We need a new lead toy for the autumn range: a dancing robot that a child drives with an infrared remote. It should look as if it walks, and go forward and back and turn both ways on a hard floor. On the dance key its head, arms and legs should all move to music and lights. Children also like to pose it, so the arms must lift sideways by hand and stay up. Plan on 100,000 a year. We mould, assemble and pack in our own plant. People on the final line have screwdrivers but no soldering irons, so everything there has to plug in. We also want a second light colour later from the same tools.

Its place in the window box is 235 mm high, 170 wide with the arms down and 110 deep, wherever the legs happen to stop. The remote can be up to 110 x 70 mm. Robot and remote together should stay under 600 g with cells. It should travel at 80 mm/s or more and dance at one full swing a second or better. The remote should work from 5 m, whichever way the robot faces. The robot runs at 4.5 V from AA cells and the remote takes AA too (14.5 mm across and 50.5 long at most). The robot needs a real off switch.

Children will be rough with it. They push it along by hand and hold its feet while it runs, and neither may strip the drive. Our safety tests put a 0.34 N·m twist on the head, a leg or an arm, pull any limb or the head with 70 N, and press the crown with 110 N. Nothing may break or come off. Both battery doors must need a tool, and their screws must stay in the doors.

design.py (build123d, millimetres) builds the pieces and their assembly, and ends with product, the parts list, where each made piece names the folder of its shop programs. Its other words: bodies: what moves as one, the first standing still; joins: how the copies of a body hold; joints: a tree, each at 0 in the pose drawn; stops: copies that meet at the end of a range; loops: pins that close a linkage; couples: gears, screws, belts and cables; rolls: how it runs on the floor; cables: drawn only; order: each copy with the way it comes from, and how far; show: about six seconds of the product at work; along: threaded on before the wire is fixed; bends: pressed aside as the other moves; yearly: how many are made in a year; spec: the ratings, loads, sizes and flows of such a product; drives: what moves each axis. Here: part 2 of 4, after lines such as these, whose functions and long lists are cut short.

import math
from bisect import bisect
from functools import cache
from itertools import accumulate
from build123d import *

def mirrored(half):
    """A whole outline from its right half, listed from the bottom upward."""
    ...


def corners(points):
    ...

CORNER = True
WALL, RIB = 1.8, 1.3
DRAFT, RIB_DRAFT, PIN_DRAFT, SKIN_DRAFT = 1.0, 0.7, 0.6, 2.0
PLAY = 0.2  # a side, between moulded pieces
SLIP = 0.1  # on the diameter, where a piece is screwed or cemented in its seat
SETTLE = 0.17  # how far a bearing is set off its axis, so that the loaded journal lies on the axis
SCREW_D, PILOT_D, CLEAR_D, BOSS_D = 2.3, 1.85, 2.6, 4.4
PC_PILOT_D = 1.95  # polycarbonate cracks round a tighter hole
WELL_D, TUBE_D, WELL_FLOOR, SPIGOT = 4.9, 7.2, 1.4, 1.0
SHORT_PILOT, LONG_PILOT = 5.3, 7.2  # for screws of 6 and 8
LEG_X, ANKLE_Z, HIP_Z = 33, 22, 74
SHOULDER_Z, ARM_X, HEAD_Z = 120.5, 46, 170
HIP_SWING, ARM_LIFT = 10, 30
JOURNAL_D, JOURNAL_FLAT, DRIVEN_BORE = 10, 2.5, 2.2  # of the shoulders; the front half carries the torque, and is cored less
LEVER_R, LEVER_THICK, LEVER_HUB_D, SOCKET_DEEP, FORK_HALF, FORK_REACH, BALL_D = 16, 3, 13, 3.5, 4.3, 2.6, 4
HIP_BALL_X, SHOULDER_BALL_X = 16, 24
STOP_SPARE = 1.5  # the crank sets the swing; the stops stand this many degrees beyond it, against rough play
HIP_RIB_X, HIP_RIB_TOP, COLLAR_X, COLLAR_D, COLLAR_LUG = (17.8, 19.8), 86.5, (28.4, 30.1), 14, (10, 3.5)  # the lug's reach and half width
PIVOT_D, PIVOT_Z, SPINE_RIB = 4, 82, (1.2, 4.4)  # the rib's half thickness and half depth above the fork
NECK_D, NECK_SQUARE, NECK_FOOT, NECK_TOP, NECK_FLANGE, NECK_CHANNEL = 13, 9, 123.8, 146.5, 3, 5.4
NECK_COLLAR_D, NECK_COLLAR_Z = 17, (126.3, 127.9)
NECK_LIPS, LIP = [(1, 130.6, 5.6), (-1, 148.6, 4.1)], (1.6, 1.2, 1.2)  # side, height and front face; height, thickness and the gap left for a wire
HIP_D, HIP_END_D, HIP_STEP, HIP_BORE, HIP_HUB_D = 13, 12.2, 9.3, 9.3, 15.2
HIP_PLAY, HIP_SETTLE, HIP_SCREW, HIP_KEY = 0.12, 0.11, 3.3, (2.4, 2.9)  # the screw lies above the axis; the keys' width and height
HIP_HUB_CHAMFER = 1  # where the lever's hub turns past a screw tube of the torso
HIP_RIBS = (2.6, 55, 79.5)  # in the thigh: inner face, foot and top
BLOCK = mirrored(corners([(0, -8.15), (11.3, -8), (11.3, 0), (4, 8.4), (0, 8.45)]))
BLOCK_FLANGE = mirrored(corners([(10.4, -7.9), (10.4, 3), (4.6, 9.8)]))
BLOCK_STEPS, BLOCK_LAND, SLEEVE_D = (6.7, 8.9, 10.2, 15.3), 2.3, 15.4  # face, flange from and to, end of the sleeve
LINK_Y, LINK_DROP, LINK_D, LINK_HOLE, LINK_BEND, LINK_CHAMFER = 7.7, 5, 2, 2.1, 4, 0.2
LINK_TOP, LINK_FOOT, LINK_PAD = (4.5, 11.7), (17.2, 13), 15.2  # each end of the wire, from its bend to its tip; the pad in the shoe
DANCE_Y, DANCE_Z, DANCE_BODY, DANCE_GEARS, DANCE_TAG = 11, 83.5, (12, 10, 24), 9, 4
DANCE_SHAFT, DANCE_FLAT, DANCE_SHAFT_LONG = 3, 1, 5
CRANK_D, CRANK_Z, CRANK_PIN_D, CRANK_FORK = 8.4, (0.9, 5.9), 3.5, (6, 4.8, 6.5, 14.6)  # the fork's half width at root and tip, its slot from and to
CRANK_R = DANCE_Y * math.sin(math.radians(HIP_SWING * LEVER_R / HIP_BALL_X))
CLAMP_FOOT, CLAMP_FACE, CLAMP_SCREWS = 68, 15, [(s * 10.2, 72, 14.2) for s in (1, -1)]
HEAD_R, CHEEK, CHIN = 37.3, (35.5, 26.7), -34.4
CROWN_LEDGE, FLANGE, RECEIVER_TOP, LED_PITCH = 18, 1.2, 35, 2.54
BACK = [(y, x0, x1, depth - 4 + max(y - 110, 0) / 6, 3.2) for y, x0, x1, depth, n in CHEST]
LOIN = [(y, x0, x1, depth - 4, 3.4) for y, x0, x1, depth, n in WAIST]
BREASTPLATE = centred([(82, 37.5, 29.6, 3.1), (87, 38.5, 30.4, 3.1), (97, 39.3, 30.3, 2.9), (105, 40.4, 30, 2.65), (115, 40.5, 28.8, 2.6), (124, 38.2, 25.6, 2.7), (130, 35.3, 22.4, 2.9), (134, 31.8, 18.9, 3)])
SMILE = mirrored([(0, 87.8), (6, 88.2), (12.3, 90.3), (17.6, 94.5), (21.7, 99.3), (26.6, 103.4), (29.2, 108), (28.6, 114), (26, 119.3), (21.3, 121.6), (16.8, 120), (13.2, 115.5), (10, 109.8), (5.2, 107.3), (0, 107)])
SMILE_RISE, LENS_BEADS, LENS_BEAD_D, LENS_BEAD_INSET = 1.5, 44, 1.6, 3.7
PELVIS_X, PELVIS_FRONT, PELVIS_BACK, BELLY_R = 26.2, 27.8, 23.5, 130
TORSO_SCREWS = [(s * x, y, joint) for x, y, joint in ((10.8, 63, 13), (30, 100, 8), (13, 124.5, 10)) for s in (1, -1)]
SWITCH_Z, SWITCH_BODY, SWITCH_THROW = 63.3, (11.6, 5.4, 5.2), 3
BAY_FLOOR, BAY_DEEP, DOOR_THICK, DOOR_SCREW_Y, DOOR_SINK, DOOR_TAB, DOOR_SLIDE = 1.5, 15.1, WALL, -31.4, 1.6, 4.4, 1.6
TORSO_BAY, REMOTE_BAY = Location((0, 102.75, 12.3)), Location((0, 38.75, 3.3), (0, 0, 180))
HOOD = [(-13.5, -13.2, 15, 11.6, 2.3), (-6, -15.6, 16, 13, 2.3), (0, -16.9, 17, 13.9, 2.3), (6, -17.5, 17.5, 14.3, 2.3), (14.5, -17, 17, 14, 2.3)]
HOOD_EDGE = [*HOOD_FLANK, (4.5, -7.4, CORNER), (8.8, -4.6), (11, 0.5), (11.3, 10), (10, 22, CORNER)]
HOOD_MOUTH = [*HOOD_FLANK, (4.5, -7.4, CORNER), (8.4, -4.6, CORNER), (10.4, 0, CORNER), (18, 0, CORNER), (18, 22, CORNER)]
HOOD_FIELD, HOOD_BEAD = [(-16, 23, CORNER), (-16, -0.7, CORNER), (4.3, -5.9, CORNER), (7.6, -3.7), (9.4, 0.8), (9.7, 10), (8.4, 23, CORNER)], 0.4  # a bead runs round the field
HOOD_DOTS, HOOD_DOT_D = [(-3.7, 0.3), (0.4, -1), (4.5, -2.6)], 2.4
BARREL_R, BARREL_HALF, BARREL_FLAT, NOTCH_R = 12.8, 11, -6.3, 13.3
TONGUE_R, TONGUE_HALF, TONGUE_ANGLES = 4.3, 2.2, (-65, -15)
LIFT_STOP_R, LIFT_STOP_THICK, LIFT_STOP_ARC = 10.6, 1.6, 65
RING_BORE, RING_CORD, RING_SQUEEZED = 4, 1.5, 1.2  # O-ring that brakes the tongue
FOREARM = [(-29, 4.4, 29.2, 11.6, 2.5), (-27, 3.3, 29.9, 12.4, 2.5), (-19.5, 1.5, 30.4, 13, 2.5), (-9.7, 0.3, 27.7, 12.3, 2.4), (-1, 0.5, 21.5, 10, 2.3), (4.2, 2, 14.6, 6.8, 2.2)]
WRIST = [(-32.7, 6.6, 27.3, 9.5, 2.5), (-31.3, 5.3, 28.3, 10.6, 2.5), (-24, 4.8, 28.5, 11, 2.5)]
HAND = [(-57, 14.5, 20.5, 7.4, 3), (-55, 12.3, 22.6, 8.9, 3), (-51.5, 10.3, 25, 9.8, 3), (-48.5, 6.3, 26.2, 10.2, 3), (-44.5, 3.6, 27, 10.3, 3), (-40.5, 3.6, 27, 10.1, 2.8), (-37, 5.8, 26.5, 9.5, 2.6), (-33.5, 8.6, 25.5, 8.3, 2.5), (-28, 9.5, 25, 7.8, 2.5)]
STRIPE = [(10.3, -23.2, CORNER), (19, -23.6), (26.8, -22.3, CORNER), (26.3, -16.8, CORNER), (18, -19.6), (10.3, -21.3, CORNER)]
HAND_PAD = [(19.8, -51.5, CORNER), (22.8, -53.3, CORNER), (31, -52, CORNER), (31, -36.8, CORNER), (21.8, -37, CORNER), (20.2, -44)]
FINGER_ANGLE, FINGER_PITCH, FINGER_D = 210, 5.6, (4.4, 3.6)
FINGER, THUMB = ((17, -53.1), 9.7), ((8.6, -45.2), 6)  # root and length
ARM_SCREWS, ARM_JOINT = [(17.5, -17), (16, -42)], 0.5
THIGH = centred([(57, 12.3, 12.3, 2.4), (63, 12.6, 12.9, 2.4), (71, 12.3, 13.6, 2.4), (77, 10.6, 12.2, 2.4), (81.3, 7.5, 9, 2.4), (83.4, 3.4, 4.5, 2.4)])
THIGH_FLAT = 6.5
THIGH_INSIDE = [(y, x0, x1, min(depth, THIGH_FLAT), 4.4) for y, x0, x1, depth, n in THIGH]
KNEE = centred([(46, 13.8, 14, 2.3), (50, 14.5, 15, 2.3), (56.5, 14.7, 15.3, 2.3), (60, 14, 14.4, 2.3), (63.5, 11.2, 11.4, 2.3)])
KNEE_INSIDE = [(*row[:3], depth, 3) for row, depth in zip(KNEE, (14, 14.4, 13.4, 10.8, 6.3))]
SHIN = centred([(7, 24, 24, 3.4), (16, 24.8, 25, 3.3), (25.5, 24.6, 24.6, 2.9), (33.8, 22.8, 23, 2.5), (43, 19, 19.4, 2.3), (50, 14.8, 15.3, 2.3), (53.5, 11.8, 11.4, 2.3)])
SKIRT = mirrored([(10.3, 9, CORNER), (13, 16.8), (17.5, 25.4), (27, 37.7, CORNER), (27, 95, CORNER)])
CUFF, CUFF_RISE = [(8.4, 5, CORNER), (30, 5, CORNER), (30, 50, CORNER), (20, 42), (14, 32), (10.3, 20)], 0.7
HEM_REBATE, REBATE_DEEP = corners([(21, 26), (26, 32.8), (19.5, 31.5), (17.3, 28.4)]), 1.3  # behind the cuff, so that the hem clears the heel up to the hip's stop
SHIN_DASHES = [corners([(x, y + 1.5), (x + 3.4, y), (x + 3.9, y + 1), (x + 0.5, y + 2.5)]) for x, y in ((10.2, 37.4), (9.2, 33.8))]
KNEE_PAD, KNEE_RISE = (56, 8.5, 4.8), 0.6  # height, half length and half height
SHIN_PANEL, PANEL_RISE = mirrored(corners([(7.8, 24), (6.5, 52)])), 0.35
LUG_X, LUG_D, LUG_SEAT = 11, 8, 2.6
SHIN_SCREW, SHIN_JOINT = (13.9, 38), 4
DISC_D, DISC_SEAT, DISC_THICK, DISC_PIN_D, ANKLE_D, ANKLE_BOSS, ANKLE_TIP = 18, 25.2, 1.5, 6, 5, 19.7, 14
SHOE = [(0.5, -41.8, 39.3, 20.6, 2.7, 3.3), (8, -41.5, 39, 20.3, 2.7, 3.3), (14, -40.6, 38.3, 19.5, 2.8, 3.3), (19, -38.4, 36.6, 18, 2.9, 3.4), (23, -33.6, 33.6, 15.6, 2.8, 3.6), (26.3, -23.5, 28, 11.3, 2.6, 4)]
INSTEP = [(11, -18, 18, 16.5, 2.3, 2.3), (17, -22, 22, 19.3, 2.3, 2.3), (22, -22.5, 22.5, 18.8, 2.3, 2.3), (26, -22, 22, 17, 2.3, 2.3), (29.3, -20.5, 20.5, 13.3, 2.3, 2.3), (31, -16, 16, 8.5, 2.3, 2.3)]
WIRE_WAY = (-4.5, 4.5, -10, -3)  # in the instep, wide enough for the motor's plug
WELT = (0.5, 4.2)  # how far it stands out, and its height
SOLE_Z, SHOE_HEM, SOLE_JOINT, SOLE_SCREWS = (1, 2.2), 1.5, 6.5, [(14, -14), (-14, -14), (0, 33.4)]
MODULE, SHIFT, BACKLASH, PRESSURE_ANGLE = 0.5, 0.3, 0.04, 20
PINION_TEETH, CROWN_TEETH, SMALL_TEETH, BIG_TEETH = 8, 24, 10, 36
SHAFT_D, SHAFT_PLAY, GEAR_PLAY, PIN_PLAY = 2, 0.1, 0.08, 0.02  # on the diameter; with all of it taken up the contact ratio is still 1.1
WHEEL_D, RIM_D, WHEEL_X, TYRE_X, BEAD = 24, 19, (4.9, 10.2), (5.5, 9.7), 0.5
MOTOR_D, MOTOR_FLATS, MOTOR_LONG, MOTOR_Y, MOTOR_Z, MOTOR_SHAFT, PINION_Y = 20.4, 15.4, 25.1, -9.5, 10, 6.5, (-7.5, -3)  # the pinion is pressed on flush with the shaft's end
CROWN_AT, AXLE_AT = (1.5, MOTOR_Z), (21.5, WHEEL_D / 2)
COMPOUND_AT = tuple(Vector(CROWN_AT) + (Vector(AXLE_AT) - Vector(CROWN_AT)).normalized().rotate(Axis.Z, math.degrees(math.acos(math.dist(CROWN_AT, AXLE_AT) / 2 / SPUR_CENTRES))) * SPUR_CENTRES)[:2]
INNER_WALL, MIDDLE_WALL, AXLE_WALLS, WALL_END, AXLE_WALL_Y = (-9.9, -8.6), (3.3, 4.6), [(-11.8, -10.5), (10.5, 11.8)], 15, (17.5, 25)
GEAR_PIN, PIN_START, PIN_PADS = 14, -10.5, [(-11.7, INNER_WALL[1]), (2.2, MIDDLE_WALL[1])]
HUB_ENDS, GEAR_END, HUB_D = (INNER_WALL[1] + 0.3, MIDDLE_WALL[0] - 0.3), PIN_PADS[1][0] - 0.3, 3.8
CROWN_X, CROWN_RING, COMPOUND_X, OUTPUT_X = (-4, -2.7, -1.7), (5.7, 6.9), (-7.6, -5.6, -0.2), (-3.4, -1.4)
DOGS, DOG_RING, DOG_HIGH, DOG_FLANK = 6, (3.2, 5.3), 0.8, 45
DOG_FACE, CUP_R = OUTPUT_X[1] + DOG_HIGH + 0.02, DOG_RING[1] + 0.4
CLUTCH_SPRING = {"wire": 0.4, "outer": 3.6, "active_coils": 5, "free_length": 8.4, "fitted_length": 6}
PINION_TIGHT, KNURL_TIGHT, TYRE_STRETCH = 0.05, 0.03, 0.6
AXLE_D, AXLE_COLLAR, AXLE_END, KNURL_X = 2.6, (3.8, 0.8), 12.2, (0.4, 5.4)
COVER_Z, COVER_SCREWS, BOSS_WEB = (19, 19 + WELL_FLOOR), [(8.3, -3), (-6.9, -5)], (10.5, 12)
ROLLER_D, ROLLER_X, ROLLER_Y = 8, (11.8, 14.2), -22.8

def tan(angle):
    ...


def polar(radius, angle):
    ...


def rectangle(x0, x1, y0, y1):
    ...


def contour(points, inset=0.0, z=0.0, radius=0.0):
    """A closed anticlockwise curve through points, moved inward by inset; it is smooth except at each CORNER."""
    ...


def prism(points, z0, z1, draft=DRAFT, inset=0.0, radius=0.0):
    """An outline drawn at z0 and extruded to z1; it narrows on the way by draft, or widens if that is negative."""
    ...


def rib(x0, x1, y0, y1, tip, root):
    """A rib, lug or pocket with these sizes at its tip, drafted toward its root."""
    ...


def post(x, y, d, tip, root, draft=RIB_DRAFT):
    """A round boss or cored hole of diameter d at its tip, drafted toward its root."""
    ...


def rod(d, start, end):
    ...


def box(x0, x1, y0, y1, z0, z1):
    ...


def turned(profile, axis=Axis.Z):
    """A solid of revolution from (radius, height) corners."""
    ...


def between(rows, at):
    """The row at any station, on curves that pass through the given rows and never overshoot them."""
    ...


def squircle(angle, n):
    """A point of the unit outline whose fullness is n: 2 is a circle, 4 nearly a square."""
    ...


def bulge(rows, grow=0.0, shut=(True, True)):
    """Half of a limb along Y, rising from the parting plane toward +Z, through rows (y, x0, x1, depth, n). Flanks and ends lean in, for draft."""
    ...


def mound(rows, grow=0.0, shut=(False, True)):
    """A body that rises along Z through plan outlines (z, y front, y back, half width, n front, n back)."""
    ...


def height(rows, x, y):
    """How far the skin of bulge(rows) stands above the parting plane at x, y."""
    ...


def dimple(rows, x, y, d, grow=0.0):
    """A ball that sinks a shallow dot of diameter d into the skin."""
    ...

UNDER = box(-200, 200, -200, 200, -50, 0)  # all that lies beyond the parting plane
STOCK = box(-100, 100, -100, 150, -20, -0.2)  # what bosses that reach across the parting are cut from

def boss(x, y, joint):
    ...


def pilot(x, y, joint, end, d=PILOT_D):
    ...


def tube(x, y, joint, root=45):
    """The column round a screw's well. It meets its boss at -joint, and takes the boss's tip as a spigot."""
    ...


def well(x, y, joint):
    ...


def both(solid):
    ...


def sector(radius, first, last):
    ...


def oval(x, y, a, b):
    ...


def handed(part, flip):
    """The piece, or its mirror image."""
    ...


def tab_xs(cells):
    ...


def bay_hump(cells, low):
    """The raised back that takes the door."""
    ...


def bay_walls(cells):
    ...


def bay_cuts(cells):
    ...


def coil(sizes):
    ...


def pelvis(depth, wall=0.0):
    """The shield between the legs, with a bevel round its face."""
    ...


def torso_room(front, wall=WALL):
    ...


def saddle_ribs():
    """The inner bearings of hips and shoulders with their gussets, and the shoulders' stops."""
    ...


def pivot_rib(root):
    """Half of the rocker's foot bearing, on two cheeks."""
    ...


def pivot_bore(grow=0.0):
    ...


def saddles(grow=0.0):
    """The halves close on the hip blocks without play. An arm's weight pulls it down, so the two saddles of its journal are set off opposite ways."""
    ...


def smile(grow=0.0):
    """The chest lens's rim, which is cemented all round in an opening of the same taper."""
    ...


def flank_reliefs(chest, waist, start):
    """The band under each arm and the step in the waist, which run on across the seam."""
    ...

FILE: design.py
def make_torso_rear():
    stop_y, reach = HIP_Z + 11, HIP_SWING + STOP_SPARE
    stop_z = FORK_HALF / math.cos(math.radians(reach)) + (stop_y + RIB - HIP_Z) * tan(reach)
    ledge, beyond, post_x = NECK_COLLAR_Z[1] + PLAY, -5, tab_xs(3)[1] + DOOR_TAB / 2 + 0.9
    with BuildPart() as hollow:
        add(torso_room(False))
        add([TORSO_BAY * part for part in bay_walls(3)], mode=Mode.SUBTRACT)
        add([*saddle_ribs(), *pivot_rib(35), *(tube(*screw) for screw in TORSO_SCREWS)], mode=Mode.SUBTRACT)
        # stops of the hip levers, ledges that reach across the parting and hold the rocker down by its collar, and cheeks for the switch
        add(both(rib(HIP_BALL_X - 2, HIP_BALL_X + 2, stop_y, stop_y + RIB, stop_z, 12)), mode=Mode.SUBTRACT)
        ledges = [rib(NECK_D / 2 + 0.4, post_x + 1, ledge, ledge + RIB, beyond, 12), rib(post_x - 0.3, post_x + RIB + 0.3, ledge - 2, ledge + 2, beyond - 0.3, 12)]
        add([side for one in (*ledges, rib(post_x, post_x + RIB, ledge, BACK[-1][0], 0, 18)) for side in both(one)], mode=Mode.SUBTRACT)
        add(both(rib(SWITCH_BODY[0] / 2 + 0.15, SWITCH_BODY[0] / 2 + 3, SWITCH_Z - 1.5, SWITCH_Z + 2.5, PELVIS_BACK - 5.5, 30)), mode=Mode.SUBTRACT)
    with BuildPart() as rear:
        add(bulge(BACK))
        add(bulge(LOIN))
        add(pelvis(PELVIS_BACK))
        add(TORSO_BAY * bay_hump(3, -1))
        add(flank_reliefs(BACK, LOIN, 34))
        add(STOCK)
        add(hollow.part, mode=Mode.SUBTRACT)
        add(saddles(), mode=Mode.SUBTRACT)
        add(TORSO_BAY * bay_cuts(3), mode=Mode.SUBTRACT)
        add([well(*screw) for screw in TORSO_SCREWS], mode=Mode.SUBTRACT)
        add(rib(-1.5 - SWITCH_THROW / 2 - PLAY, 1.5 + SWITCH_THROW / 2 + PLAY, SWITCH_Z - 1.7, SWITCH_Z + 1.7, PELVIS_BACK - 2, 30), mode=Mode.SUBTRACT)
    return rear.part


def make_chest_lens():
    under, row = -WALL - 0.1, contour(SMILE, LENS_BEAD_INSET)
    with BuildPart() as hollow:
        add(bulge(BREASTPLATE, under - FLANGE, (False, False)))
        add(bulge(BREASTPLATE, SMILE_RISE - 1.5 + 0.05) & prism(SMILE, 34, 15, -DRAFT, 1.7))
        # a row of beads inside the rim scatters the light
        add([post(x, y, LENS_BEAD_D, height(BREASTPLATE, x, y) - 1, 35) for x, y, z in (row @ (k / LENS_BEADS) for k in range(LENS_BEADS))], mode=Mode.SUBTRACT)
    with BuildPart() as lens:
        add(bulge(BREASTPLATE, SMILE_RISE) & smile())
        chamfer(lens.faces().sort_by(Axis.Z)[-1].outer_wire().edges(), 1.0)
        add(bulge(BREASTPLATE, under, (False, False)) & prism(SMILE, 32, 14, -RIB_DRAFT, -FLANGE))
        add(hollow.part, mode=Mode.SUBTRACT)
    return lens.part


# ---------------------------------------------------------------- linkage
def neck_channel(grow=0.0):
    """The way of the head's wires, open to the front."""
    half = NECK_CHANNEL / 2 + grow
    return rib(-half, half, NECK_FOOT + WALL - grow, NECK_TOP + NECK_FLANGE + 1, WALL - NECK_SQUARE / 2 + 0.1 - grow, 12)


def neck_lip(side, y, face):
    """Reaches across the channel from one side, and keeps the wires in it."""
    high, thick, gap = LIP
    return rib(*sorted((side * (NECK_CHANNEL / 2 + 0.4), side * (gap - NECK_CHANNEL / 2))), y - high / 2, y + high / 2, face, face - thick)


def lip_window(side, y, face, grow=0.0):
    """The mould reaches through this to the back of a lip."""
    high, thick, gap = LIP
    return rib(*sorted((side * (NECK_CHANNEL / 2 + 0.15 + grow), side * (gap - NECK_CHANNEL / 2 - 0.1))), y - high / 2 - 0.15, y + high / 2 + 0.15, face - thick + grow, -12)


def make_rocker():
    chin, low, square = HEAD_Z + CHIN, NECK_FOOT, NECK_SQUARE / 2
    (root, tip, near, far), slot, fork = CRANK_FORK, CRANK_PIN_D / 2 + 0.03, DANCE_Z + CRANK_Z[1] + PLAY
    with BuildPart() as rocker:
        # spine: a web in the parting plane, and a deep rib across it that bears a pull on the face
        for way in (1, -1):
            add(prism(mirrored(corners([(3.2, PIVOT_Z), (3.2, low + 1)])), 0, way * 1.1, 3))
            add(prism(rectangle(-1, 1, PIVOT_Z + 0.1, fork + 2), 0, way * 3.2))
            add(prism(rectangle(-SPINE_RIB[0], SPINE_RIB[0], fork + 1, low + 1), 0, way * SPINE_RIB[1]))
            add(prism(rectangle(-square, square, low, NECK_TOP + 0.5), 0, way * square, RIB_DRAFT))
            add(prism(rectangle(-square - 2, square + 2, NECK_TOP, NECK_TOP + NECK_FLANGE), 0, way * (square - 0.3), DRAFT))
        add(turned([(0, PIVOT_Z - 3.6), (PIVOT_D / 2 - 0.4, PIVOT_Z - 3.5), (PIVOT_D / 2, PIVOT_Z - 3), (PIVOT_D / 2, PIVOT_Z + 0.6), (0, PIVOT_Z + 0.7)], Axis.Y))
        add(turned([(0, NECK_COLLAR_Z[0] - 0.5), *((NECK_COLLAR_D / 2, y) for y in NECK_COLLAR_Z), (NECK_D / 2, NECK_COLLAR_Z[1] + 0.1), (NECK_D / 2, chin - 0.2), (0, chin + 0.2)], Axis.Y))
        for x, y in ((HIP_BALL_X, HIP_Z + LEVER_R), (SHOULDER_BALL_X, SHOULDER_Z - LEVER_R)):
            add(rod(3, (-x, y, 0), (x, y, 0)))
            add([Solid.make_sphere(BALL_D / 2, Plane((s * x, y, 0), z_dir=(s, 0, 0))) for s in (1, -1)])
            with BuildSketch(Plane.XZ.offset(-y)):  # a level rib, the way that the forks push
                Polygon(*mirrored([(3, -3), (x - 4, -1.6), (x - 4, 1.6), (3, 3)]), align=None)
            extrude(amount=1.1, both=True)
        # the fork that the crank's pin runs in
        with BuildSketch():
            with Locations((0, fork + LEVER_THICK / 2)):
                Rectangle(2 * root, LEVER_THICK)
        with BuildSketch(Plane.XY.offset(far)):
            with Locations((0, fork + LEVER_THICK / 2)):
                Rectangle(2 * tip, LEVER_THICK - 2 * far * tan(PIN_DRAFT))
        loft()
        add(prism(rectangle(-slot, slot, fork - 1, fork + LEVER_THICK + 1), near, far + 1, -PIN_DRAFT), mode=Mode.SUBTRACT)
        add(neck_channel(), mode=Mode.SUBTRACT)
        add([neck_lip(*lip) for lip in NECK_LIPS])
        add([lip_window(*lip) for lip in NECK_LIPS], mode=Mode.SUBTRACT)
    return rocker.part


LEVER_TOP = SOCKET_DEEP + WELL_FLOOR


def forked_hub(hub_d):
    """The fork points along +Y."""
    slot, tip = BALL_D / 2 + 0.12, LEVER_R + FORK_REACH
    with BuildPart() as blank:
        add(post(0, 0, hub_d, 0, LEVER_TOP))
        with BuildSketch(Plane.XY.offset(LEVER_TOP)):
            Polygon((FORK_HALF, 0), (FORK_HALF, tip - 1), (FORK_HALF - 1, tip), (slot + 0.4, tip), (slot, tip - 0.6), (slot, LEVER_R - 3.5), (-slot, LEVER_R - 3.5), (-slot, tip - 0.6), (-slot - 0.4, tip), (1 - FORK_HALF, tip), (-FORK_HALF, tip - 1), (-FORK_HALF, 0), align=None)
        extrude(amount=-LEVER_THICK)
    return blank.part


def make_lever():
    """A shoulder's lever: the socket opens upward, with its flat toward -Y."""
    with BuildPart() as lever:
        add(forked_hub(LEVER_HUB_D))
        with BuildSketch(Plane.XY.offset(LEVER_TOP)):
            Circle((JOURNAL_D + SLIP) / 2)
            with Locations((0, -JOURNAL_FLAT - (JOURNAL_D + SLIP) / 2)):
                Rectangle(JOURNAL_D, JOURNAL_D, mode=Mode.SUBTRACT)
        extrude(amount=-SOCKET_DEEP, mode=Mode.SUBTRACT)
        chamfer(lever.edges(Select.LAST).group_by(Axis.Z)[-1], 0.3)
        Hole(CLEAR_D / 2)
        with Locations((0, 8.9)):
            Hole(2)
    return lever.part


def make_hip_lever():
    """Two keys in the socket drive the journal; the motor's plug passes through the window under the screw."""
    r, (wide, high) = (HIP_END_D + SLIP) / 2 + 0.02, HIP_KEY
    with BuildPart() as lever:
        add(forked_hub(HIP_HUB_D))
        chamfer(lever.edges().group_by(Axis.Z)[0], HIP_HUB_CHAMFER)
        add(turned([(0, WELL_FLOOR), (r, WELL_FLOOR), (r + 0.04, LEVER_TOP - 0.3), (r + 0.34, LEVER_TOP), (0, LEVER_TOP)]), mode=Mode.SUBTRACT)
        add(both(rib(HIP_BORE / 2 + 0.4, r + 0.4, -wide / 2, wide / 2, WELL_FLOOR + high, WELL_FLOOR - 0.5)))
        with BuildSketch():
            Circle(HIP_BORE / 2 + PLAY)
            with Locations((0, HIP_SCREW + WELL_D / 2)):
                SlotOverall(2 * WELL_D, WELL_D, rotation=90, mode=Mode.SUBTRACT)
            with Locations((0, HIP_SCREW)):
                Circle(CLEAR_D / 2)
        extrude(amount=WELL_FLOOR, mode=Mode.SUBTRACT)
    return lever.part


HIP_TIP = LEG_X - HIP_BALL_X - LEVER_THICK / 2 + SOCKET_DEEP


def hip_radius(at):
    """Of the journal's drafted inner length."""
    return HIP_END_D / 2 + (HIP_TIP - at) * tan(DRAFT)


def make_hip_block():
    """The hip's bearing, which also holds the links' upper ends. The floor pushes the leg up outside it, so its two lands are set off opposite ways."""
    face, flange, back, end = BLOCK_STEPS
    land = end - BLOCK_LAND
    with BuildPart() as block:
        add([prism(BLOCK, face, flange, 0), prism(BLOCK_FLANGE, flange, back), post(0, 0, SLEEVE_D, end, flange + 0.5)])
        add([post(s * LINK_Y, -LINK_DROP, LINK_HOLE + 2.4, LEG_X - HIP_RIB_X[1] - PLAY, flange + 0.5) for s in (1, -1)])
        r = HIP_D / 2 + HIP_PLAY
        add(Pos(0, -HIP_SETTLE) * turned([(0, face - 0.1), (r + 0.4, face - 0.1), (r, face + 0.3), (r, HIP_STEP), (r - 0.04, land), (0, land)]), mode=Mode.SUBTRACT)
        add(Pos(0, HIP_SETTLE) * turned([(0, land - 1), *((hip_radius(at) + HIP_PLAY, at) for at in (land - 1, end + 1)), (0, end + 1)]), mode=Mode.SUBTRACT)
        with Locations(*[Location((s * LINK_Y, -LINK_DROP, face), (180, 0, 0)) for s in (1, -1)]):
            CounterSinkHole(LINK_HOLE / 2, LINK_HOLE / 2 + 0.3, LINK_TOP[1] + PLAY - face, 90)
    return block.part


# The link's middle runs from one bend to the other.
LINK_RUN, LINK_RISE = LINK_FOOT[0] - LINK_TOP[0], HIP_Z - ANKLE_Z - 2 * LINK_BEND
LINK_MIDDLE = math.sqrt(LINK_RUN ** 2 + LINK_RISE ** 2 - (2 * LINK_BEND) ** 2)
LINK_ANGLE = 90 + math.degrees(math.atan2(LINK_RUN, LINK_RISE) + math.atan2(2 * LINK_BEND, LINK_MIDDLE))


def make_link():
    """A Z of spring wire, X inward from the leg's middle and Y up. Two inside the leg, one before and one behind its hip-ankle line, keep the shoe level with the torso."""
    top = HIP_Z - LINK_DROP
    with BuildPart() as link:
        with BuildLine():
            end = Line((LINK_TOP[1], top), (LINK_TOP[0], top))
            upper = JernArc(end @ 1, end % 1, LINK_BEND, LINK_ANGLE)
            middle = PolarLine(upper @ 1, LINK_MIDDLE, 180 + LINK_ANGLE)
            lower = JernArc(middle @ 1, middle % 1, LINK_BEND, -LINK_ANGLE)
            Line(lower @ 1, (LINK_FOOT[1], ANKLE_Z - LINK_DROP))
        with BuildSketch(Plane(end @ 0, z_dir=end % 0)):
            Circle(LINK_D / 2)
        sweep()
        chamfer([face.outer_wire().edge() for face in link.faces().filter_by(GeomType.PLANE)], LINK_CHAMFER)
    return link.part


# ---------------------------------------------------------------- dance drive
def d_section(d, flat):
    """A shaft's section, with its flat toward -Y."""
    with BuildSketch() as section:
        Circle(d / 2)
        with Locations((0, -flat - d / 2)):
            Rectangle(d, d, mode=Mode.SUBTRACT)
    return section.sketch


def make_crank():
    """Pressed on to the end of its bore. Each turn swings the rocker there and back."""
    (low, high), r = CRANK_Z, CRANK_PIN_D / 2
    with BuildPart() as crank:
        add(post(0, 0, CRANK_D, low, high))
        extrude(d_section(DANCE_SHAFT - PINION_TIGHT, DANCE_FLAT - PINION_TIGHT / 2), DANCE_SHAFT_LONG, mode=Mode.SUBTRACT)
        chamfer(crank.edges(Select.LAST).group_by(Axis.Z)[0], 0.3)
        add(Pos(0, CRANK_R, high) * turned([(0, -0.5), (r, -0.5), (r, LEVER_THICK), (r - 0.5, LEVER_THICK + 0.5), (0, LEVER_THICK + 0.5)]))
    return crank.part


def motor_pocket(grow=0.0):
    """Takes the dance motor from the front; its gearbox lies between two ledges, and its crank turns in the notch above."""
    wide, deep, long = DANCE_BODY
    half, floor, ledge = wide / 2 + 0.02 + grow, DANCE_Y - deep / 2 - grow, DANCE_Z - DANCE_GEARS - 0.05
    with BuildPart() as pocket:
        add([rod(2 * half, (0, DANCE_Z - long - 1, DANCE_Y), (0, ledge + 1, DANCE_Y)), rib(-half, half, DANCE_Z - long - 1, ledge + 1, DANCE_Y, 20)])
        add(Pos(0, 0, floor) * UNDER, mode=Mode.SUBTRACT)
        add([rib(-half, half, ledge - grow, DANCE_Z + 0.05 + grow, floor, 20), rib(-CRANK_D / 2 - 0.4 - grow, CRANK_D / 2 + 0.4 + grow, DANCE_Z - 1, DANCE_Z + 3, floor, 20)])
    return pocket.part


def make_motor_clamp():
    """Holds the dance motor on the torso's ribs, carries the front half of the rocker's foot bearing, and backs the switch with a channel."""
    half, back = DANCE_BODY[0] / 2 + RIB, DANCE_Y - DANCE_BODY[1] / 2 - 1.5
    x, y, seat = CLAMP_SCREWS[0]
    wide, high, deep = SWITCH_BODY
    switch, low, side = WALL + deep - PELVIS_BACK + 0.05, SWITCH_Z - high / 2 + 0.1, wide / 2 - 0.3
    with BuildPart() as clamp:
        add([rib(-half, half, CLAMP_FOOT, DANCE_Z + RIB, back, CLAMP_FACE), rib(-side - 0.4, side + 0.4, low - 0.4, CLAMP_FOOT + 1, back, back + 1.5)])
        with BuildSketch(Plane.XY.offset(CLAMP_FACE)):
            with Locations((0, y)):
                SlotCenterToCenter(2 * x, TUBE_D - PLAY)
        extrude(amount=seat - WELL_FLOOR - CLAMP_FACE)
        add([*pivot_rib(back + 0.5), rib(-side, side, low, low + RIB, switch, back + 0.5), *both(rib(side - RIB, side, low, low + high - PLAY, switch, back + 0.5))])
        add([motor_pocket(), pivot_bore(), *both(post(x, y, BOSS_D + SLIP, seat, 20))], mode=Mode.SUBTRACT)
        with Locations((x, y), (-x, y)):
            Hole(CLEAR_D / 2)
    return clamp.part


# ---------------------------------------------------------------- shoulders and arms
def hood(grow=0.0):
    return Rot(0, 0, -90) * bulge(HOOD, grow, (False, False))


def ball_of_shoulder(wall=0.0):
    r, high = BARREL_R - wall, BARREL_HALF - wall
    with BuildPart() as ball:
        add(post(0, 0, 2 * r - 0.5, high, -0.6 - wall, 1.3))
        fillet(ball.edges().sort_by(Axis.Z)[-1], 4.5 - wall)
        add(prism(rectangle(BARREL_FLAT + wall, 20, -20, 5 - wall), -1 - wall, 15, 1.4), mode=Mode.INTERSECT)
    return ball.part


def shoulder_room(wall=WALL):
    with BuildPart() as room:
        add(hood(-wall) & prism(HOOD_MOUTH, -3, 20, DRAFT, wall - 0.05))
        add(ball_of_shoulder(wall))
        # slot for the arm's tongue
        add(prism(sector(16, TONGUE_ANGLES[0], 15), -0.5, TONGUE_HALF + PLAY + WALL - wall, DRAFT, wall - WALL - 0.05))
        add(UNDER)
    return room.part


# The keyed end of the journal belongs whole to the front half.
SHOULDER_TIP = SHOULDER_BALL_X + LEVER_THICK / 2 - SOCKET_DEEP - ARM_X
SHOULDER_KEY = SHOULDER_TIP + SHORT_PILOT
SHOULDER_JOINT = TONGUE_HALF + RING_SQUEEZED + SPIGOT


def lever_pilot(start=SHOULDER_TIP - 1):
    return rod(PC_PILOT_D, (start, 0, 0), (SHOULDER_KEY - 0.1, 0, 0))


def lift_stop(tube_end):
    """The tongue's edge meets a web, which is tied to the tube and the roof and backed by a curved wall."""
    outer, inner, start = LIFT_STOP_R, LIFT_STOP_R - LIFT_STOP_THICK, TONGUE_R + PLAY
    plan = [(start, 0, CORNER), (outer, 0, CORNER), polar(outer, LIFT_STOP_ARC / 2), (*polar(outer, LIFT_STOP_ARC), CORNER), (*polar(inner, LIFT_STOP_ARC), CORNER), polar(inner, LIFT_STOP_ARC / 2),
            (inner - 0.2, LIFT_STOP_THICK, CORNER), (start, LIFT_STOP_THICK, CORNER)]
    place = Rot(0, 0, TONGUE_ANGLES[1] + ARM_LIFT) * Pos(0, 0.04)
    return [place * prism(plan, 0, 20, -RIB_DRAFT), place * rib(BOSS_D / 2, start + 1, 0.15, LIFT_STOP_THICK - 0.15, tube_end + 0.3, 20)]


@cache
def shoulder_half(front):
    tip, r = SHOULDER_TIP, JOURNAL_D / 2
    collar = [x - ARM_X for x in COLLAR_X]
    tube_end = TONGUE_HALF + (0 if front else RING_SQUEEZED)
    with BuildPart() as hollow:
        add(shoulder_room())
        add(prism(rectangle(tip - 1, SHOULDER_KEY - 0.05, -6, 6), 1, -6, PIN_DRAFT), mode=Mode.SUBTRACT)
        add([post(0, 0, TUBE_D, tube_end, 20), *lift_stop(tube_end)], mode=Mode.SUBTRACT)
        if front:
            add(post(0, 0, BOSS_D - 0.1, -SHOULDER_JOINT, 3, PIN_DRAFT), mode=Mode.SUBTRACT)
    with BuildPart() as half:
        add(hood())
        add(hood(HOOD_BEAD) - prism(HOOD_FIELD, -2, 20, -DRAFT))
        add(prism(HOOD_EDGE, -1, 20), mode=Mode.INTERSECT)
        add(ball_of_shoulder())
        # journal with its collar, the collar's stop lug and the flat for the lever
        add(turned([(0, tip - 0.1), (r - 0.4, tip), (r, tip + 0.4), (r, collar[0] - 0.1), (COLLAR_D / 2, collar[0]), (COLLAR_D / 2, collar[1]), (r, collar[1] + 0.1), (r, BARREL_FLAT + 0.7), (0, BARREL_FLAT + 0.7)], Axis.X))
        add(prism(rectangle(collar[0] + 0.1, collar[1] - 0.1, r, COLLAR_LUG[0]), COLLAR_LUG[1], -0.1, -RIB_DRAFT))
        add(post(0, 0, 8, -0.2, -10))
        add(hollow.part, mode=Mode.SUBTRACT)
        add(rod(DRIVEN_BORE if front else JOURNAL_D / 2, (SHOULDER_KEY - 0.2, 0, 0), (-4, 0, 0)), mode=Mode.SUBTRACT)
        if front:
            with BuildSketch():
                with Locations((tip - 1, JOURNAL_FLAT)):
                    Rectangle(SOCKET_DEEP + PLAY + 1, r, align=Align.MIN)
            extrude(amount=JOURNAL_D, both=True, taper=-PIN_DRAFT, mode=Mode.SUBTRACT)
            add(lever_pilot(), mode=Mode.SUBTRACT)
            add(pilot(0, 0, -SHOULDER_JOINT, 11.5, PC_PILOT_D), mode=Mode.SUBTRACT)
            add([Rot(0, 0, -90) * dimple(HOOD, -y, x, HOOD_DOT_D) for x, y in HOOD_DOTS], mode=Mode.SUBTRACT)
        else:
            add([box(tip - 1, SHOULDER_KEY + 0.1, -6, 6, -6, 6), well(0, 0, -SHOULDER_JOINT)], mode=Mode.SUBTRACT)
    return half.part


def make_right_shoulder_front():
    return handed(shoulder_half(True), False)


def make_left_shoulder_front():
    return handed(shoulder_half(True), True)


def make_right_shoulder_rear():
    return handed(shoulder_half(False), True)


def make_left_shoulder_rear():
    return handed(shoulder_half(False), False)


def arm_room(wall=WALL):
    with BuildPart() as room:
        add(bulge(FOREARM, -wall) - post(0, 0, 2 * (NOTCH_R + wall), -2, 20))
        add(bulge(WRIST, -wall, (True, False)))
        add(bulge(HAND, -wall, (True, False)))
        add(UNDER)
    return room.part


def finger(root, long, z):
    with BuildPart() as digit:
        with BuildSketch(Plane((*root, z), x_dir=(*polar(1, FINGER_ANGLE), 0), z_dir=(*polar(1, FINGER_ANGLE - 90), 0))) as side:
            Polygon((0, 0), (long + FINGER_D[1] / 2, 0), (long + FINGER_D[1] / 2, FINGER_D[1] / 2), (0, FINGER_D[0] / 2), align=None)
            fillet(side.vertices().group_by(Axis.X)[-1].sort_by(Axis.Y)[-1], FINGER_D[1] / 2 - 0.3)
        revolve(axis=Axis((*root, z), (*polar(1, FINGER_ANGLE), 0)))
    return digit.part

@cache
def arm_half(front):
    with BuildPart() as hollow:
        add(arm_room())
        add([(boss if front else tube)(x, y, ARM_JOINT) for x, y in ARM_SCREWS], mode=Mode.SUBTRACT)
    with BuildPart() as half:
        add(bulge(FOREARM))
        add(bulge(FOREARM, 0.6) & prism(STRIPE, 15, 3, -DRAFT))
        add(post(0, 0, 2 * NOTCH_R, -1, 20), mode=Mode.SUBTRACT)
        add(bulge(WRIST))
        add(bulge(HAND))
        add(bulge(HAND, 0.8) & prism(HAND_PAD, 15, -1, -DRAFT))
        add([finger(*FINGER, 0), finger(*FINGER, FINGER_PITCH), *([finger(*THUMB, FINGER_PITCH)] if front else [])])
        with BuildSketch(Plane.XY.offset(-0.4)):  # tongue
            Circle(TONGUE_R)
            add(Face(contour(sector(NOTCH_R + 1, *TONGUE_ANGLES))))
            Circle(BOSS_D / 2 + 0.1, mode=Mode.SUBTRACT)
        extrude(amount=TONGUE_HALF + 0.4)
        add(STOCK)
        add(hollow.part, mode=Mode.SUBTRACT)
        add([pilot(x, y, ARM_JOINT, height(FOREARM if y > -30 else HAND, x, y) - WALL) if front else well(x, y, ARM_JOINT) for x, y in ARM_SCREWS], mode=Mode.SUBTRACT)
    return half.part


def make_right_arm_front():
    return handed(arm_half(True), False)


def make_left_arm_front():
    return handed(arm_half(True), True)


def make_right_arm_rear():
    return handed(arm_half(False), True)


def make_left_arm_rear():
    return handed(arm_half(False), False)


# ---------------------------------------------------------------- legs: alike before and behind, so both sides share their halves
def leg_room(outer, wall=WALL):
    with BuildPart() as room:
        add(bulge(SHIN, -wall, (False, False)))
        add(both(bulge(SHIN, REBATE_DEEP - wall, (False, False)) & prism(HEM_REBATE, -1, 30, inset=wall - WALL)))
        add(bulge(KNEE if outer else KNEE_INSIDE, -wall, (False, False)))
        add(bulge(THIGH if outer else THIGH_INSIDE, -wall, (False, True)))
        add(UNDER)
    return room.part


def leg_half(outer, inside):
    with BuildPart() as hollow:
        add(leg_room(outer))
        add([post(0, ANKLE_Z, DISC_PIN_D + 2.8, ANKLE_BOSS, 30), *inside], mode=Mode.SUBTRACT)
    with BuildPart() as half:
        add(bulge(SHIN))
        raised = [prism(outline, 30, -1, -RIB_DRAFT) for outline in (CUFF, *(SHIN_DASHES if outer else []))]
        add([bulge(SHIN, CUFF_RISE) & patch for pair in map(both, raised) for patch in pair])
        add(prism(SKIRT, -1, 30), mode=Mode.INTERSECT)
        add(post(0, ANKLE_Z, DISC_D, DISC_SEAT, ANKLE_BOSS + 2))
        add(bulge(KNEE if outer else KNEE_INSIDE))
        add(bulge(THIGH if outer else THIGH_INSIDE))
        if outer:
            add(bulge(SHIN, PANEL_RISE) & prism(SHIN_PANEL, 30, 10, -RIB_DRAFT))
            add(bulge(KNEE, KNEE_RISE) & prism(oval(0, *KNEE_PAD), 20, 5, -DRAFT))
        add(both(post(LUG_X, HIP_Z, LUG_D, THIGH_FLAT - 0.3 if not outer else LUG_SEAT + 1, -0.4)))
        add(STOCK)
        add(hollow.part, mode=Mode.SUBTRACT)
        add(post(0, ANKLE_Z, DISC_PIN_D + SLIP, ANKLE_BOSS - 1, 30, 0), mode=Mode.SUBTRACT)
    return half.part


def make_leg_outer():
    scoop = LUG_D + 0.6
    with BuildPart() as leg:
        add(leg_half(True, [*both(boss(*SHIN_SCREW, SHIN_JOINT)), *both(post(LUG_X, HIP_Z, scoop + 2.4, LUG_SEAT - RIB, 20)), *both(post(LUG_X, HIP_Z, 5, 0, 2))]))
        add([*both(post(LUG_X, HIP_Z, scoop, LUG_SEAT, 20)), *both(post(LUG_X, HIP_Z, CLEAR_D, -1, 4, 0))], mode=Mode.SUBTRACT)
        add(both(pilot(*SHIN_SCREW, SHIN_JOINT, height(SHIN, *SHIN_SCREW) - 2.8)), mode=Mode.SUBTRACT)
    return leg.part


def key_notches(start, grow=0.0):
    """In the journal's tip, for the hip lever's keys."""
    half = (HIP_KEY[0] + SLIP) / 2 + grow
    return both(rib(start, HIP_D, HIP_Z - half, HIP_Z + half, HIP_TIP - HIP_KEY[1] - PLAY - grow, HIP_TIP + 1))


def make_leg_inner():
    reach, middle, swing = math.hypot(LINK_Y, LINK_DROP), math.degrees(math.atan2(-LINK_DROP, LINK_Y)), HIP_SWING + STOP_SPARE
    (side, foot, top), root = HIP_RIBS, THIGH_FLAT - 0.8
    with BuildPart() as leg:
        # the hip journal runs on inside the thigh, where two ribs lead its load down the leg
        add(leg_half(False, [*both(tube(*SHIN_SCREW, SHIN_JOINT)), *both(post(LUG_X, HIP_Z, 5, 0, 10)), post(0, HIP_Z, HIP_D - 0.4, -1, 10), *both(rib(side, side + RIB, foot, top, -3, 15))]))
        add([*both(well(*SHIN_SCREW, SHIN_JOINT)), *both(pilot(LUG_X, HIP_Z, 0, 8, PC_PILOT_D))], mode=Mode.SUBTRACT)
        add(Pos(0, HIP_Z) * turned([(0, root), (HIP_D / 2 + 0.02, root), (HIP_D / 2 - 0.03, HIP_STEP), *((hip_radius(at), at) for at in (HIP_STEP + 0.4, HIP_TIP - 0.3)), (HIP_END_D / 2 - 0.3, HIP_TIP), (0, HIP_TIP)]))
        # the bore passes the motor's plug, under the boss of the lever's screw
        add(post(0, HIP_Z, HIP_BORE, HIP_TIP + 0.5, -4, DRAFT) - post(0, HIP_Z + HIP_SCREW, BOSS_D - PLAY, HIP_TIP - LONG_PILOT - 1.2, HIP_TIP + 1), mode=Mode.SUBTRACT)
        add([pilot(0, HIP_Z + HIP_SCREW, HIP_TIP, HIP_TIP - LONG_PILOT, PC_PILOT_D), *key_notches(HIP_BORE / 2 - 1)], mode=Mode.SUBTRACT)
        # the slots that the links swing in
        with BuildSketch(Plane((0, HIP_Z, 1))):
            with BuildLine(mode=Mode.PRIVATE) as arc:
                CenterArc((0, 0), reach, middle - swing, 2 * swing)
            SlotArc(arc.edge(), LINK_D + 0.8)
            mirror(about=Plane.YZ)
        extrude(amount=THIGH_FLAT, taper=DRAFT, mode=Mode.SUBTRACT)
    return leg.part


def make_ankle_disc():
    """Its pin is cemented into the leg, and runs on as the ankle's journal right through the shoe's wall."""
    grip, tip, r = DISC_SEAT - ANKLE_BOSS, ANKLE_TIP - DISC_SEAT, DISC_PIN_D / 2
    with BuildPart() as disc:
        with BuildSketch(Plane.XZ):
            Polygon((0, DISC_THICK), (0, 0), (1.1, 0), (1.25, tip), (ANKLE_D / 2 - 0.3, tip), (ANKLE_D / 2 - 0.03, tip + 0.4), (ANKLE_D / 2 + 0.03, -grip + 0.1), (r, -2.9), (r, 0),
                    (DISC_D / 2 - 0.2, 0), (DISC_D / 2 - 0.25, 0.8), (DISC_D / 2 - 1.2, DISC_THICK), align=None)
        revolve(axis=Axis.Z)
        with BuildSketch(Plane.XY.offset(DISC_THICK)):
            Polygon((0.6, 2), (-0.6, 2), (-4.6, -5.6), (-3.7, -6.1), (0, 0.9), (3.7, -6.1), (4.6, -5.6), align=None)
        extrude(amount=-0.3, mode=Mode.SUBTRACT)
    return disc.part


# ---------------------------------------------------------------- feet
def shoe_room(wall=WALL):
    return mound(SHOE, -wall).fuse(mound(INSTEP, -wall))


ROLLER_CHEEKS = [(ROLLER_X[0] - 1.4, ROLLER_X[0] - 0.3), (ROLLER_X[1] + 0.3, ROLLER_X[1] + 1.4)]


def roller_journal():
    return rod(SHAFT_D + 2 * SHAFT_PLAY, (ROLLER_X[0] - 1.7, ROLLER_Y, ROLLER_D / 2), (ROLLER_X[1] + 1.7, ROLLER_Y, ROLLER_D / 2))


def wheel_arch():
    """Room for the tyre, which swells as it is stretched on."""
    return rod(WHEEL_D + 1.8, *((s * (TYRE_X[1] + 0.3), *AXLE_AT) for s in (-1, 1))) - Pos(0, 0, AXLE_AT[1]) * UNDER


def ankle_hole(reach=25):
    return rod(ANKLE_D + 2 * PLAY, (15, 0, ANKLE_Z + SETTLE), (reach, 0, ANKLE_Z + SETTLE))


def link_holes(reach=25):
    """Flared, so that the link's bend lies free."""
    r, bend = LINK_HOLE / 2, LINK_FOOT[0]
    hole = turned([(0, LINK_PAD - 0.5), (r, LINK_PAD - 0.5), (r, bend - 0.1), (r + 0.65, bend + 1.8), (r + 0.65, reach), (0, reach)], Axis.X)
    return [Pos(0, s * LINK_Y, ANKLE_Z - LINK_DROP) * hole for s in (1, -1)]


def make_shoe():
    backing = COVER_Z[1] - 0.03
    with BuildPart() as hollow:
        add([shoe_room(), wheel_arch()])
        add([boss(x, y, SOLE_JOINT) for x, y in SOLE_SCREWS], mode=Mode.SUBTRACT)
        for (x0, x1), wider in zip(ROLLER_CHEEKS, (0, 4)):  # these bear on the roller's stubs
            add(both(rib(x0, x1 + wider, ROLLER_Y - 2.4, ROLLER_Y + 2.4, ROLLER_D / 2 + 0.05, 30)), mode=Mode.SUBTRACT)
        add(both(rib(5.4, 5.4 + RIB, SHOE[0][1], MOTOR_Y - MOTOR_LONG - PLAY, MOTOR_Z, 30)), mode=Mode.SUBTRACT)  # these keep the motor in mesh
        # these back the gear cover where the axle bears on it, and the pads take the links' lower ends; one shoe serves both sides
        add([rib(*across, AXLE_AT[0] - 2, AXLE_AT[0] + 2, backing, 30) for across in AXLE_WALLS], mode=Mode.SUBTRACT)
        add([pad for s in (1, -1) for pad in both(rib(LINK_PAD, 22, s * LINK_Y - 2.2, s * LINK_Y + 2.2, ANKLE_Z - LINK_DROP - 2.4, 30))], mode=Mode.SUBTRACT)
    with BuildPart() as shoe:
        add(mound(SHOE))
        add(mound(INSTEP))
        add(prism(sole_outline(-WELT[0]), SOLE_Z[0], WELT[1], 2))
        add([hollow.part, Pos(0, 0, SHOE_HEM) * UNDER], mode=Mode.SUBTRACT)
        add([side for hole in (ankle_hole(), *link_holes(), roller_journal()) for side in both(hole)], mode=Mode.SUBTRACT)
        add([pilot(x, y, SOLE_JOINT, 17.5) for x, y in SOLE_SCREWS], mode=Mode.SUBTRACT)
        add(prism(rectangle(*WIRE_WAY), 27, 33, -DRAFT, radius=1.5), mode=Mode.SUBTRACT)
    return shoe.part


def sole_outline(inset=WALL + 2 * PLAY):
    _, y0, y1, half, n0, n1 = between(SHOE, SOLE_Z[1])
    ring = [squircle(math.pi * k / 12, n1 if k < 12 else n0) for k in range(24)]
    return [(u * (half - inset), (y0 + y1) / 2 + v * ((y1 - y0) / 2 - inset)) for u, v in ring]


def bearing_slot(at, d, x0, x1):
    """A slot of width d, open upward."""
    r = d / 2
    with BuildPart() as slot:
        with BuildSketch(Plane.YZ.offset(x0 - 0.5)):
            with BuildLine():
                Polyline((at[0] + r, at[1]), (at[0] + r + 0.2, at[1] + 15), (at[0] - r - 0.2, at[1] + 15), (at[0] - r, at[1]))
                ThreePointArc((at[0] - r, at[1]), (at[0], at[1] - r), (at[0] + r, at[1]))
            make_face()
        extrude(amount=x1 - x0 + 1)
        add(rib(x0, x1, at[0] - d, at[0] + d, at[1] - d, at[1] + 16), mode=Mode.INTERSECT)
    return slot.part


# The bearing walls, each with its first and last y; then each shaft, with its slot and the walls that it lies in. The gears' pins lie in blind seats.
WALLS = [*((across, MOTOR_Y + 0.25, WALL_END) for across in (INNER_WALL, MIDDLE_WALL)), *((across, *AXLE_WALL_Y) for across in AXLE_WALLS)]
PIN_SPAN = (PIN_START - 0.05, PIN_START + GEAR_PIN + 0.05)
BEARINGS = [(AXLE_AT, SHAFT_D + SHAFT_PLAY, AXLE_WALLS)]
SEATS = [(at, SHAFT_D + PIN_PLAY, [(PIN_SPAN[0], INNER_WALL[1]), (PIN_PADS[1][0], PIN_SPAN[1])]) for at in (CROWN_AT, COMPOUND_AT)]
SOLE_WELLS = Location((0, 0, 0), (0, 180, 0))


def motor_can(grow=0.0):
    with BuildPart() as can:
        with BuildSketch():
            Circle(MOTOR_D / 2 + grow)
            Rectangle(2 * MOTOR_D, MOTOR_FLATS + 2 * grow, mode=Mode.INTERSECT)
        extrude(amount=-MOTOR_LONG)
    return can.part


MOTOR_PLACE = Location(Plane((0, MOTOR_Y, MOTOR_Z), x_dir=(-1, 0, 0), z_dir=(0, 1, 0)))


@cache
def sole():
    floor, rear = SOLE_Z[1] - 0.5, MOTOR_Y - MOTOR_LONG
    with BuildPart() as part:
        add(prism(sole_outline(), SOLE_Z[1], SOLE_Z[0], 2))
        # the motor's cradle, open toward the toe: the motor slides along it into mesh
        add([rib(-11.4, 11.4, y, y + RIB, MOTOR_Z - 0.5, floor) for y in (rear + 3.5, MOTOR_Y - 5)])
        add([SOLE_WELLS * tube(-x, y, SOLE_JOINT, -floor) for x, y in SOLE_SCREWS])
        add(MOTOR_PLACE * motor_can(0.05), mode=Mode.SUBTRACT)
        add([rib(*across, y0, y1, COVER_Z[0], floor) for across, y0, y1 in WALLS])
        add([rib(*across, y - 2.3, y + 2.3, COVER_Z[0], floor) for across in PIN_PADS for y, z in (CROWN_AT, COMPOUND_AT)])
        add([post(x, y, BOSS_D, COVER_Z[0], floor) for x, y in COVER_SCREWS])
        add([bearing_slot(at, d, walls[0][0] - 0.3, walls[1][1] + 0.3) for at, d, walls in BEARINGS] + [bearing_slot(at, d, *PIN_SPAN) for at, d, walls in SEATS], mode=Mode.SUBTRACT)
        add([rib(min(x, wall), max(x, wall), y - 0.6, y + 0.6, 12, floor) for (x, y), wall in zip(COVER_SCREWS, (MIDDLE_WALL[1] - 0.4, INNER_WALL[0] + 0.4))])
        add([pilot(x, y, COVER_Z[0], BOSS_WEB[1]) for x, y in COVER_SCREWS] + [post(x, y, 2.2, BOSS_WEB[0], 0) for x, y in COVER_SCREWS], mode=Mode.SUBTRACT)
        add([rib(*across, ROLLER_Y - 2.4, ROLLER_Y + 2.4, ROLLER_D / 2 - 0.05, floor) for across in ROLLER_CHEEKS])
        add(roller_journal(), mode=Mode.SUBTRACT)
        add([SOLE_WELLS * well(-x, y, SOLE_JOINT) for x, y in SOLE_SCREWS], mode=Mode.SUBTRACT)
        with BuildSketch():  # openings for wheel and roller
            for across, y, long, gap in ((TYRE_X, AXLE_AT[0], 16.6, 0.5), (ROLLER_X, ROLLER_Y, ROLLER_D, PLAY)):
                with Locations((sum(across) / 2, y)):
                    Rectangle(across[1] - across[0] + 2 * gap, long)
        extrude(amount=SOLE_Z[1] + 0.01, mode=Mode.SUBTRACT)
    return part.part


def make_right_sole():
    return handed(sole(), False)


def make_left_sole():
    return handed(sole(), True)


@cache
def gear_cover():
    with BuildPart() as cover:
        with BuildSketch(Plane.XY.offset(COVER_Z[0])) as plan:
            end, (inner, outer) = AXLE_WALL_Y[1], (WHEEL_X[0] - PLAY, WHEEL_X[1] + PLAY)
            Polygon((-8, -25), (8, -25), (10, -10), (12, -6), (12, end), (outer, end), (outer, 10.5), (inner, 10.5), (inner, WALL_END), (0.6, WALL_END), (0.6, 0.4),
                    (HUB_ENDS[0], 0.4), (HUB_ENDS[0], end), (-12, end), (-12, -6), (-10, -10), align=None)
            with Locations(*COVER_SCREWS):
                Circle(CLEAR_D / 2, mode=Mode.SUBTRACT)
        extrude(amount=COVER_Z[1] - COVER_Z[0])
        # fingers that shut the bearing slots, and ribs that hold the motor down
        add([rib(x0 + 0.1, x1 - 0.1, y - d / 2 + 0.12, y + d / 2 - 0.12, z + d / 2, COVER_Z[0] + 0.3) for (y, z), d, walls in BEARINGS + SEATS for x0, x1 in walls])
        add(both(rib(4.8, 6, -24, -13, MOTOR_Z + MOTOR_FLATS / 2 - 0.03, COVER_Z[0] + 0.3)))
    return cover.part


def make_right_gear_cover():
    return handed(gear_cover(), False)


def make_left_gear_cover():
    return handed(gear_cover(), True)


# ---------------------------------------------------------------- gear train, along Z as across the right foot
def spur(teeth):
    """An involute outline with a tooth on +X. Pinions are shifted out and wheels in."""
    (shift, addendum), angle = (SHIFT, 0.85) if teeth < 17 else (-SHIFT, 1), math.radians(PRESSURE_ANGLE)
    pitch = MODULE * teeth / 2
    base, root, tip = pitch * math.cos(angle), pitch - MODULE * (1.25 - shift), pitch + MODULE * (addendum + shift)
    roll = lambda a: math.tan(a) - a
    half = lambda r: math.degrees((math.pi / 2 + 2 * shift * math.tan(angle)) / teeth - BACKLASH / 2 / pitch + roll(angle) - roll(math.acos(min(base / r, 1))))
    edges = []
    for k in range(teeth):
        at = 360 * k / teeth
        rise, fall = ([polar(r, at + side * half(r)) for r in (root, base, (base + tip) / 2, tip)] for side in (-1, 1))
        edges += [Edge.make_line(*rise[:2]), Edge.make_three_point_arc(*rise[1:]), Edge.make_line(rise[3], fall[3]), Edge.make_three_point_arc(*fall[:0:-1]), Edge.make_line(fall[1], fall[0]),
                  Edge.make_line(fall[0], polar(root, at + 360 / teeth - half(root)))]
    return Face(Wire(edges))


def toothed(teeth, z0, z1):
    return Solid.extrude(Pos(0, 0, z0) * spur(teeth), (0, 0, z1 - z0))


def face_teeth(count, ring, z0, z1, roots, tips, turn=0.0):
    """Radial teeth on a face; roots and tips are their half widths at the ring's inner and outer edge."""
    under = z0 - math.copysign(0.1, z1 - z0)
    ends = [Wire.make_polygon([(r, -root, under), (r, root, under), (r, tip, z1), (r, -tip, z1)]) for r, root, tip in zip(ring, roots, tips)]
    return [Rot(0, 0, turn + 360 * k / count) * Solid.make_loft(ends, ruled=True) for k in range(count)]


def shaft_bore(z0, z1, d=SHAFT_D + GEAR_PLAY):
    """With a lead-in at the lower end."""
    return turned([(0, z0 - 0.1), (d / 2 + 0.3, z0 - 0.1), (d / 2, z0 + 0.45), (d / 2, z1 + 1), (0, z1 + 1)])


def make_pinion():
    long = PINION_Y[1] - PINION_Y[0]
    with BuildPart() as pinion:
        extrude(spur(PINION_TEETH), long)
        add(shaft_bore(0, long, SHAFT_D - PINION_TIGHT), mode=Mode.SUBTRACT)
    return pinion.part


def make_crown_gear():
    with BuildPart() as gear:
        add(toothed(SMALL_TEETH, HUB_ENDS[0], CROWN_X[0] + 0.1))
        add(post(0, 0, 2 * CROWN_RING[1] + 0.2, CROWN_X[0], CROWN_X[1], 0))
        add(face_teeth(CROWN_TEETH, CROWN_RING, *CROWN_X[1:], (0.46, 0.66), (0.16, 0.13)))
        add(post(0, 0, HUB_D, GEAR_END, CROWN_X[0]))
        add(shaft_bore(*HUB_ENDS), mode=Mode.SUBTRACT)
    return gear.part


def make_compound_gear():
    with BuildPart() as gear:
        add(toothed(BIG_TEETH, *COMPOUND_X[:2]))
        add(toothed(SMALL_TEETH, COMPOUND_X[1] - 0.1, COMPOUND_X[2]))
        add([post(0, 0, HUB_D, end, root) for end, root in ((HUB_ENDS[0], COMPOUND_X[0] + 0.5), (GEAR_END, COMPOUND_X[2] - 0.5))])
        add(shaft_bore(*HUB_ENDS), mode=Mode.SUBTRACT)
    return gear.part


def dogs(z0, z1, turn):
    """Ramped dogs of the slip coupling."""
    middle, slope = [r * tan(90 / DOGS) - 0.01 for r in DOG_RING], tan(DOG_FLANK)
    return face_teeth(DOGS, DOG_RING, z0, z1, [m + slope * (DOG_HIGH / 2 + 0.1) for m in middle], [m - slope * DOG_HIGH / 2 for m in middle], turn)


def make_output_gear():
    with BuildPart() as gear:
        add(toothed(BIG_TEETH, *OUTPUT_X))
        add(dogs(OUTPUT_X[1], OUTPUT_X[1] + DOG_HIGH, 0))
        add(post(0, 0, HUB_D + 1, OUTPUT_X[1] + DOG_HIGH, OUTPUT_X[0] + 1))
        Hole((AXLE_D + GEAR_PLAY) / 2)
    return gear.part


def make_clutch_spring():
    return coil(CLUTCH_SPRING)


SPRING_SEAT = OUTPUT_X[0] - CLUTCH_SPRING["fitted_length"]
# A journal at each end, the spring's collar, the output gear's seat, and the cone that the wheel is pressed home against
AXLE_STUB = [(0, -AXLE_END), (SHAFT_D / 2 - 0.2, -AXLE_END), (SHAFT_D / 2, 0.3 - AXLE_END), (SHAFT_D / 2, SPRING_SEAT - AXLE_COLLAR[1] - 0.15)]
AXLE_SHANK = [(AXLE_D / 2, DOG_FACE - 0.1), (SHAFT_D / 2, DOG_FACE + 0.45), (SHAFT_D / 2, AXLE_END - 0.3), (SHAFT_D / 2 - 0.2, AXLE_END), (0, AXLE_END)]
AXLE_PROFILE = [*AXLE_STUB, (SHAFT_D / 2 + 0.15, SPRING_SEAT - AXLE_COLLAR[1]), (AXLE_COLLAR[0] / 2 - 0.2, SPRING_SEAT - AXLE_COLLAR[1]), (AXLE_COLLAR[0] / 2, SPRING_SEAT - AXLE_COLLAR[1] + 0.2),
                (AXLE_COLLAR[0] / 2, SPRING_SEAT), (AXLE_D / 2 + 0.1, SPRING_SEAT), (AXLE_D / 2, SPRING_SEAT + 0.1), *AXLE_SHANK]


def make_axle():
    with BuildPart() as axle:
        with BuildSketch(Plane.XZ):
            Polygon(*AXLE_PROFILE, align=None)
        revolve(axis=Axis.Z)
    return axle.part


def bead(r):
    middle = sum(TYRE_X) / 2
    return [(r, middle - 0.9), (r + BEAD, middle - 0.4), (r + BEAD, middle + 0.4), (r, middle + 0.9)]


def make_wheel():
    """A cup reaches in to the output gear and carries the coupling's dogs. The hub stands proud of the tyre, which so stays clear of the wall; a bead keeps the tyre on."""
    end, (t0, t1), r = WHEEL_X[1], TYRE_X, (RIM_D + TYRE_STRETCH) / 2
    middle, floor = (t0 + t1) / 2, DOG_FACE + WELL_FLOOR
    with BuildPart() as wheel:
        with BuildSketch(Plane.XZ):
            Polygon((0, DOG_FACE), (CUP_R, DOG_FACE), (CUP_R + 0.1, middle - 0.7), (r - 1.4, middle - 0.7), (r - 1.3, t0), (r - 0.3, t0), (r, t0 + 0.4), *bead(r), (r, t1 - 0.4), (r - 0.3, t1),
                    (r - 1.3, t1), (r - 1.4, middle + 0.7), (CUP_R - 1.1, middle + 0.7), (CUP_R - 1.2, floor), (2.3, floor), (2.2, end), (0, end), align=None)
        revolve(axis=Axis.Z)
        add(dogs(DOG_FACE, DOG_FACE - DOG_HIGH, 180 / DOGS))
        add(shaft_bore(DOG_FACE, end, SHAFT_D - KNURL_TIGHT), mode=Mode.SUBTRACT)
    return wheel.part


def make_tyre():
    with BuildPart() as tyre:
        with BuildSketch(Plane.XZ) as section:
            Polygon((WHEEL_D / 2, TYRE_X[0]), (WHEEL_D / 2, TYRE_X[1]), (RIM_D / 2, TYRE_X[1]), *reversed(bead(RIM_D / 2)), (RIM_D / 2, TYRE_X[0]), align=None)
            fillet(section.vertices().group_by(Axis.X)[-1], 1.3)
        revolve(axis=Axis.Z)
    return tyre.part


def make_roller():
    (z0, z1), r, stub = ROLLER_X, ROLLER_D / 2, SHAFT_D / 2
    with BuildPart() as roller:
        with BuildSketch(Plane.XZ):
            Polygon((0, z0 - 1.4), (stub, z0 - 1.4), (stub, z0), (r - 0.4, z0), (r, z0 + 0.5), (r, z1 - 0.5), (r - 0.4, z1), (stub, z1), (stub, z1 + 1.4), (0, z1 + 1.4), align=None)
        revolve(axis=Axis.Z)
    return roller.part
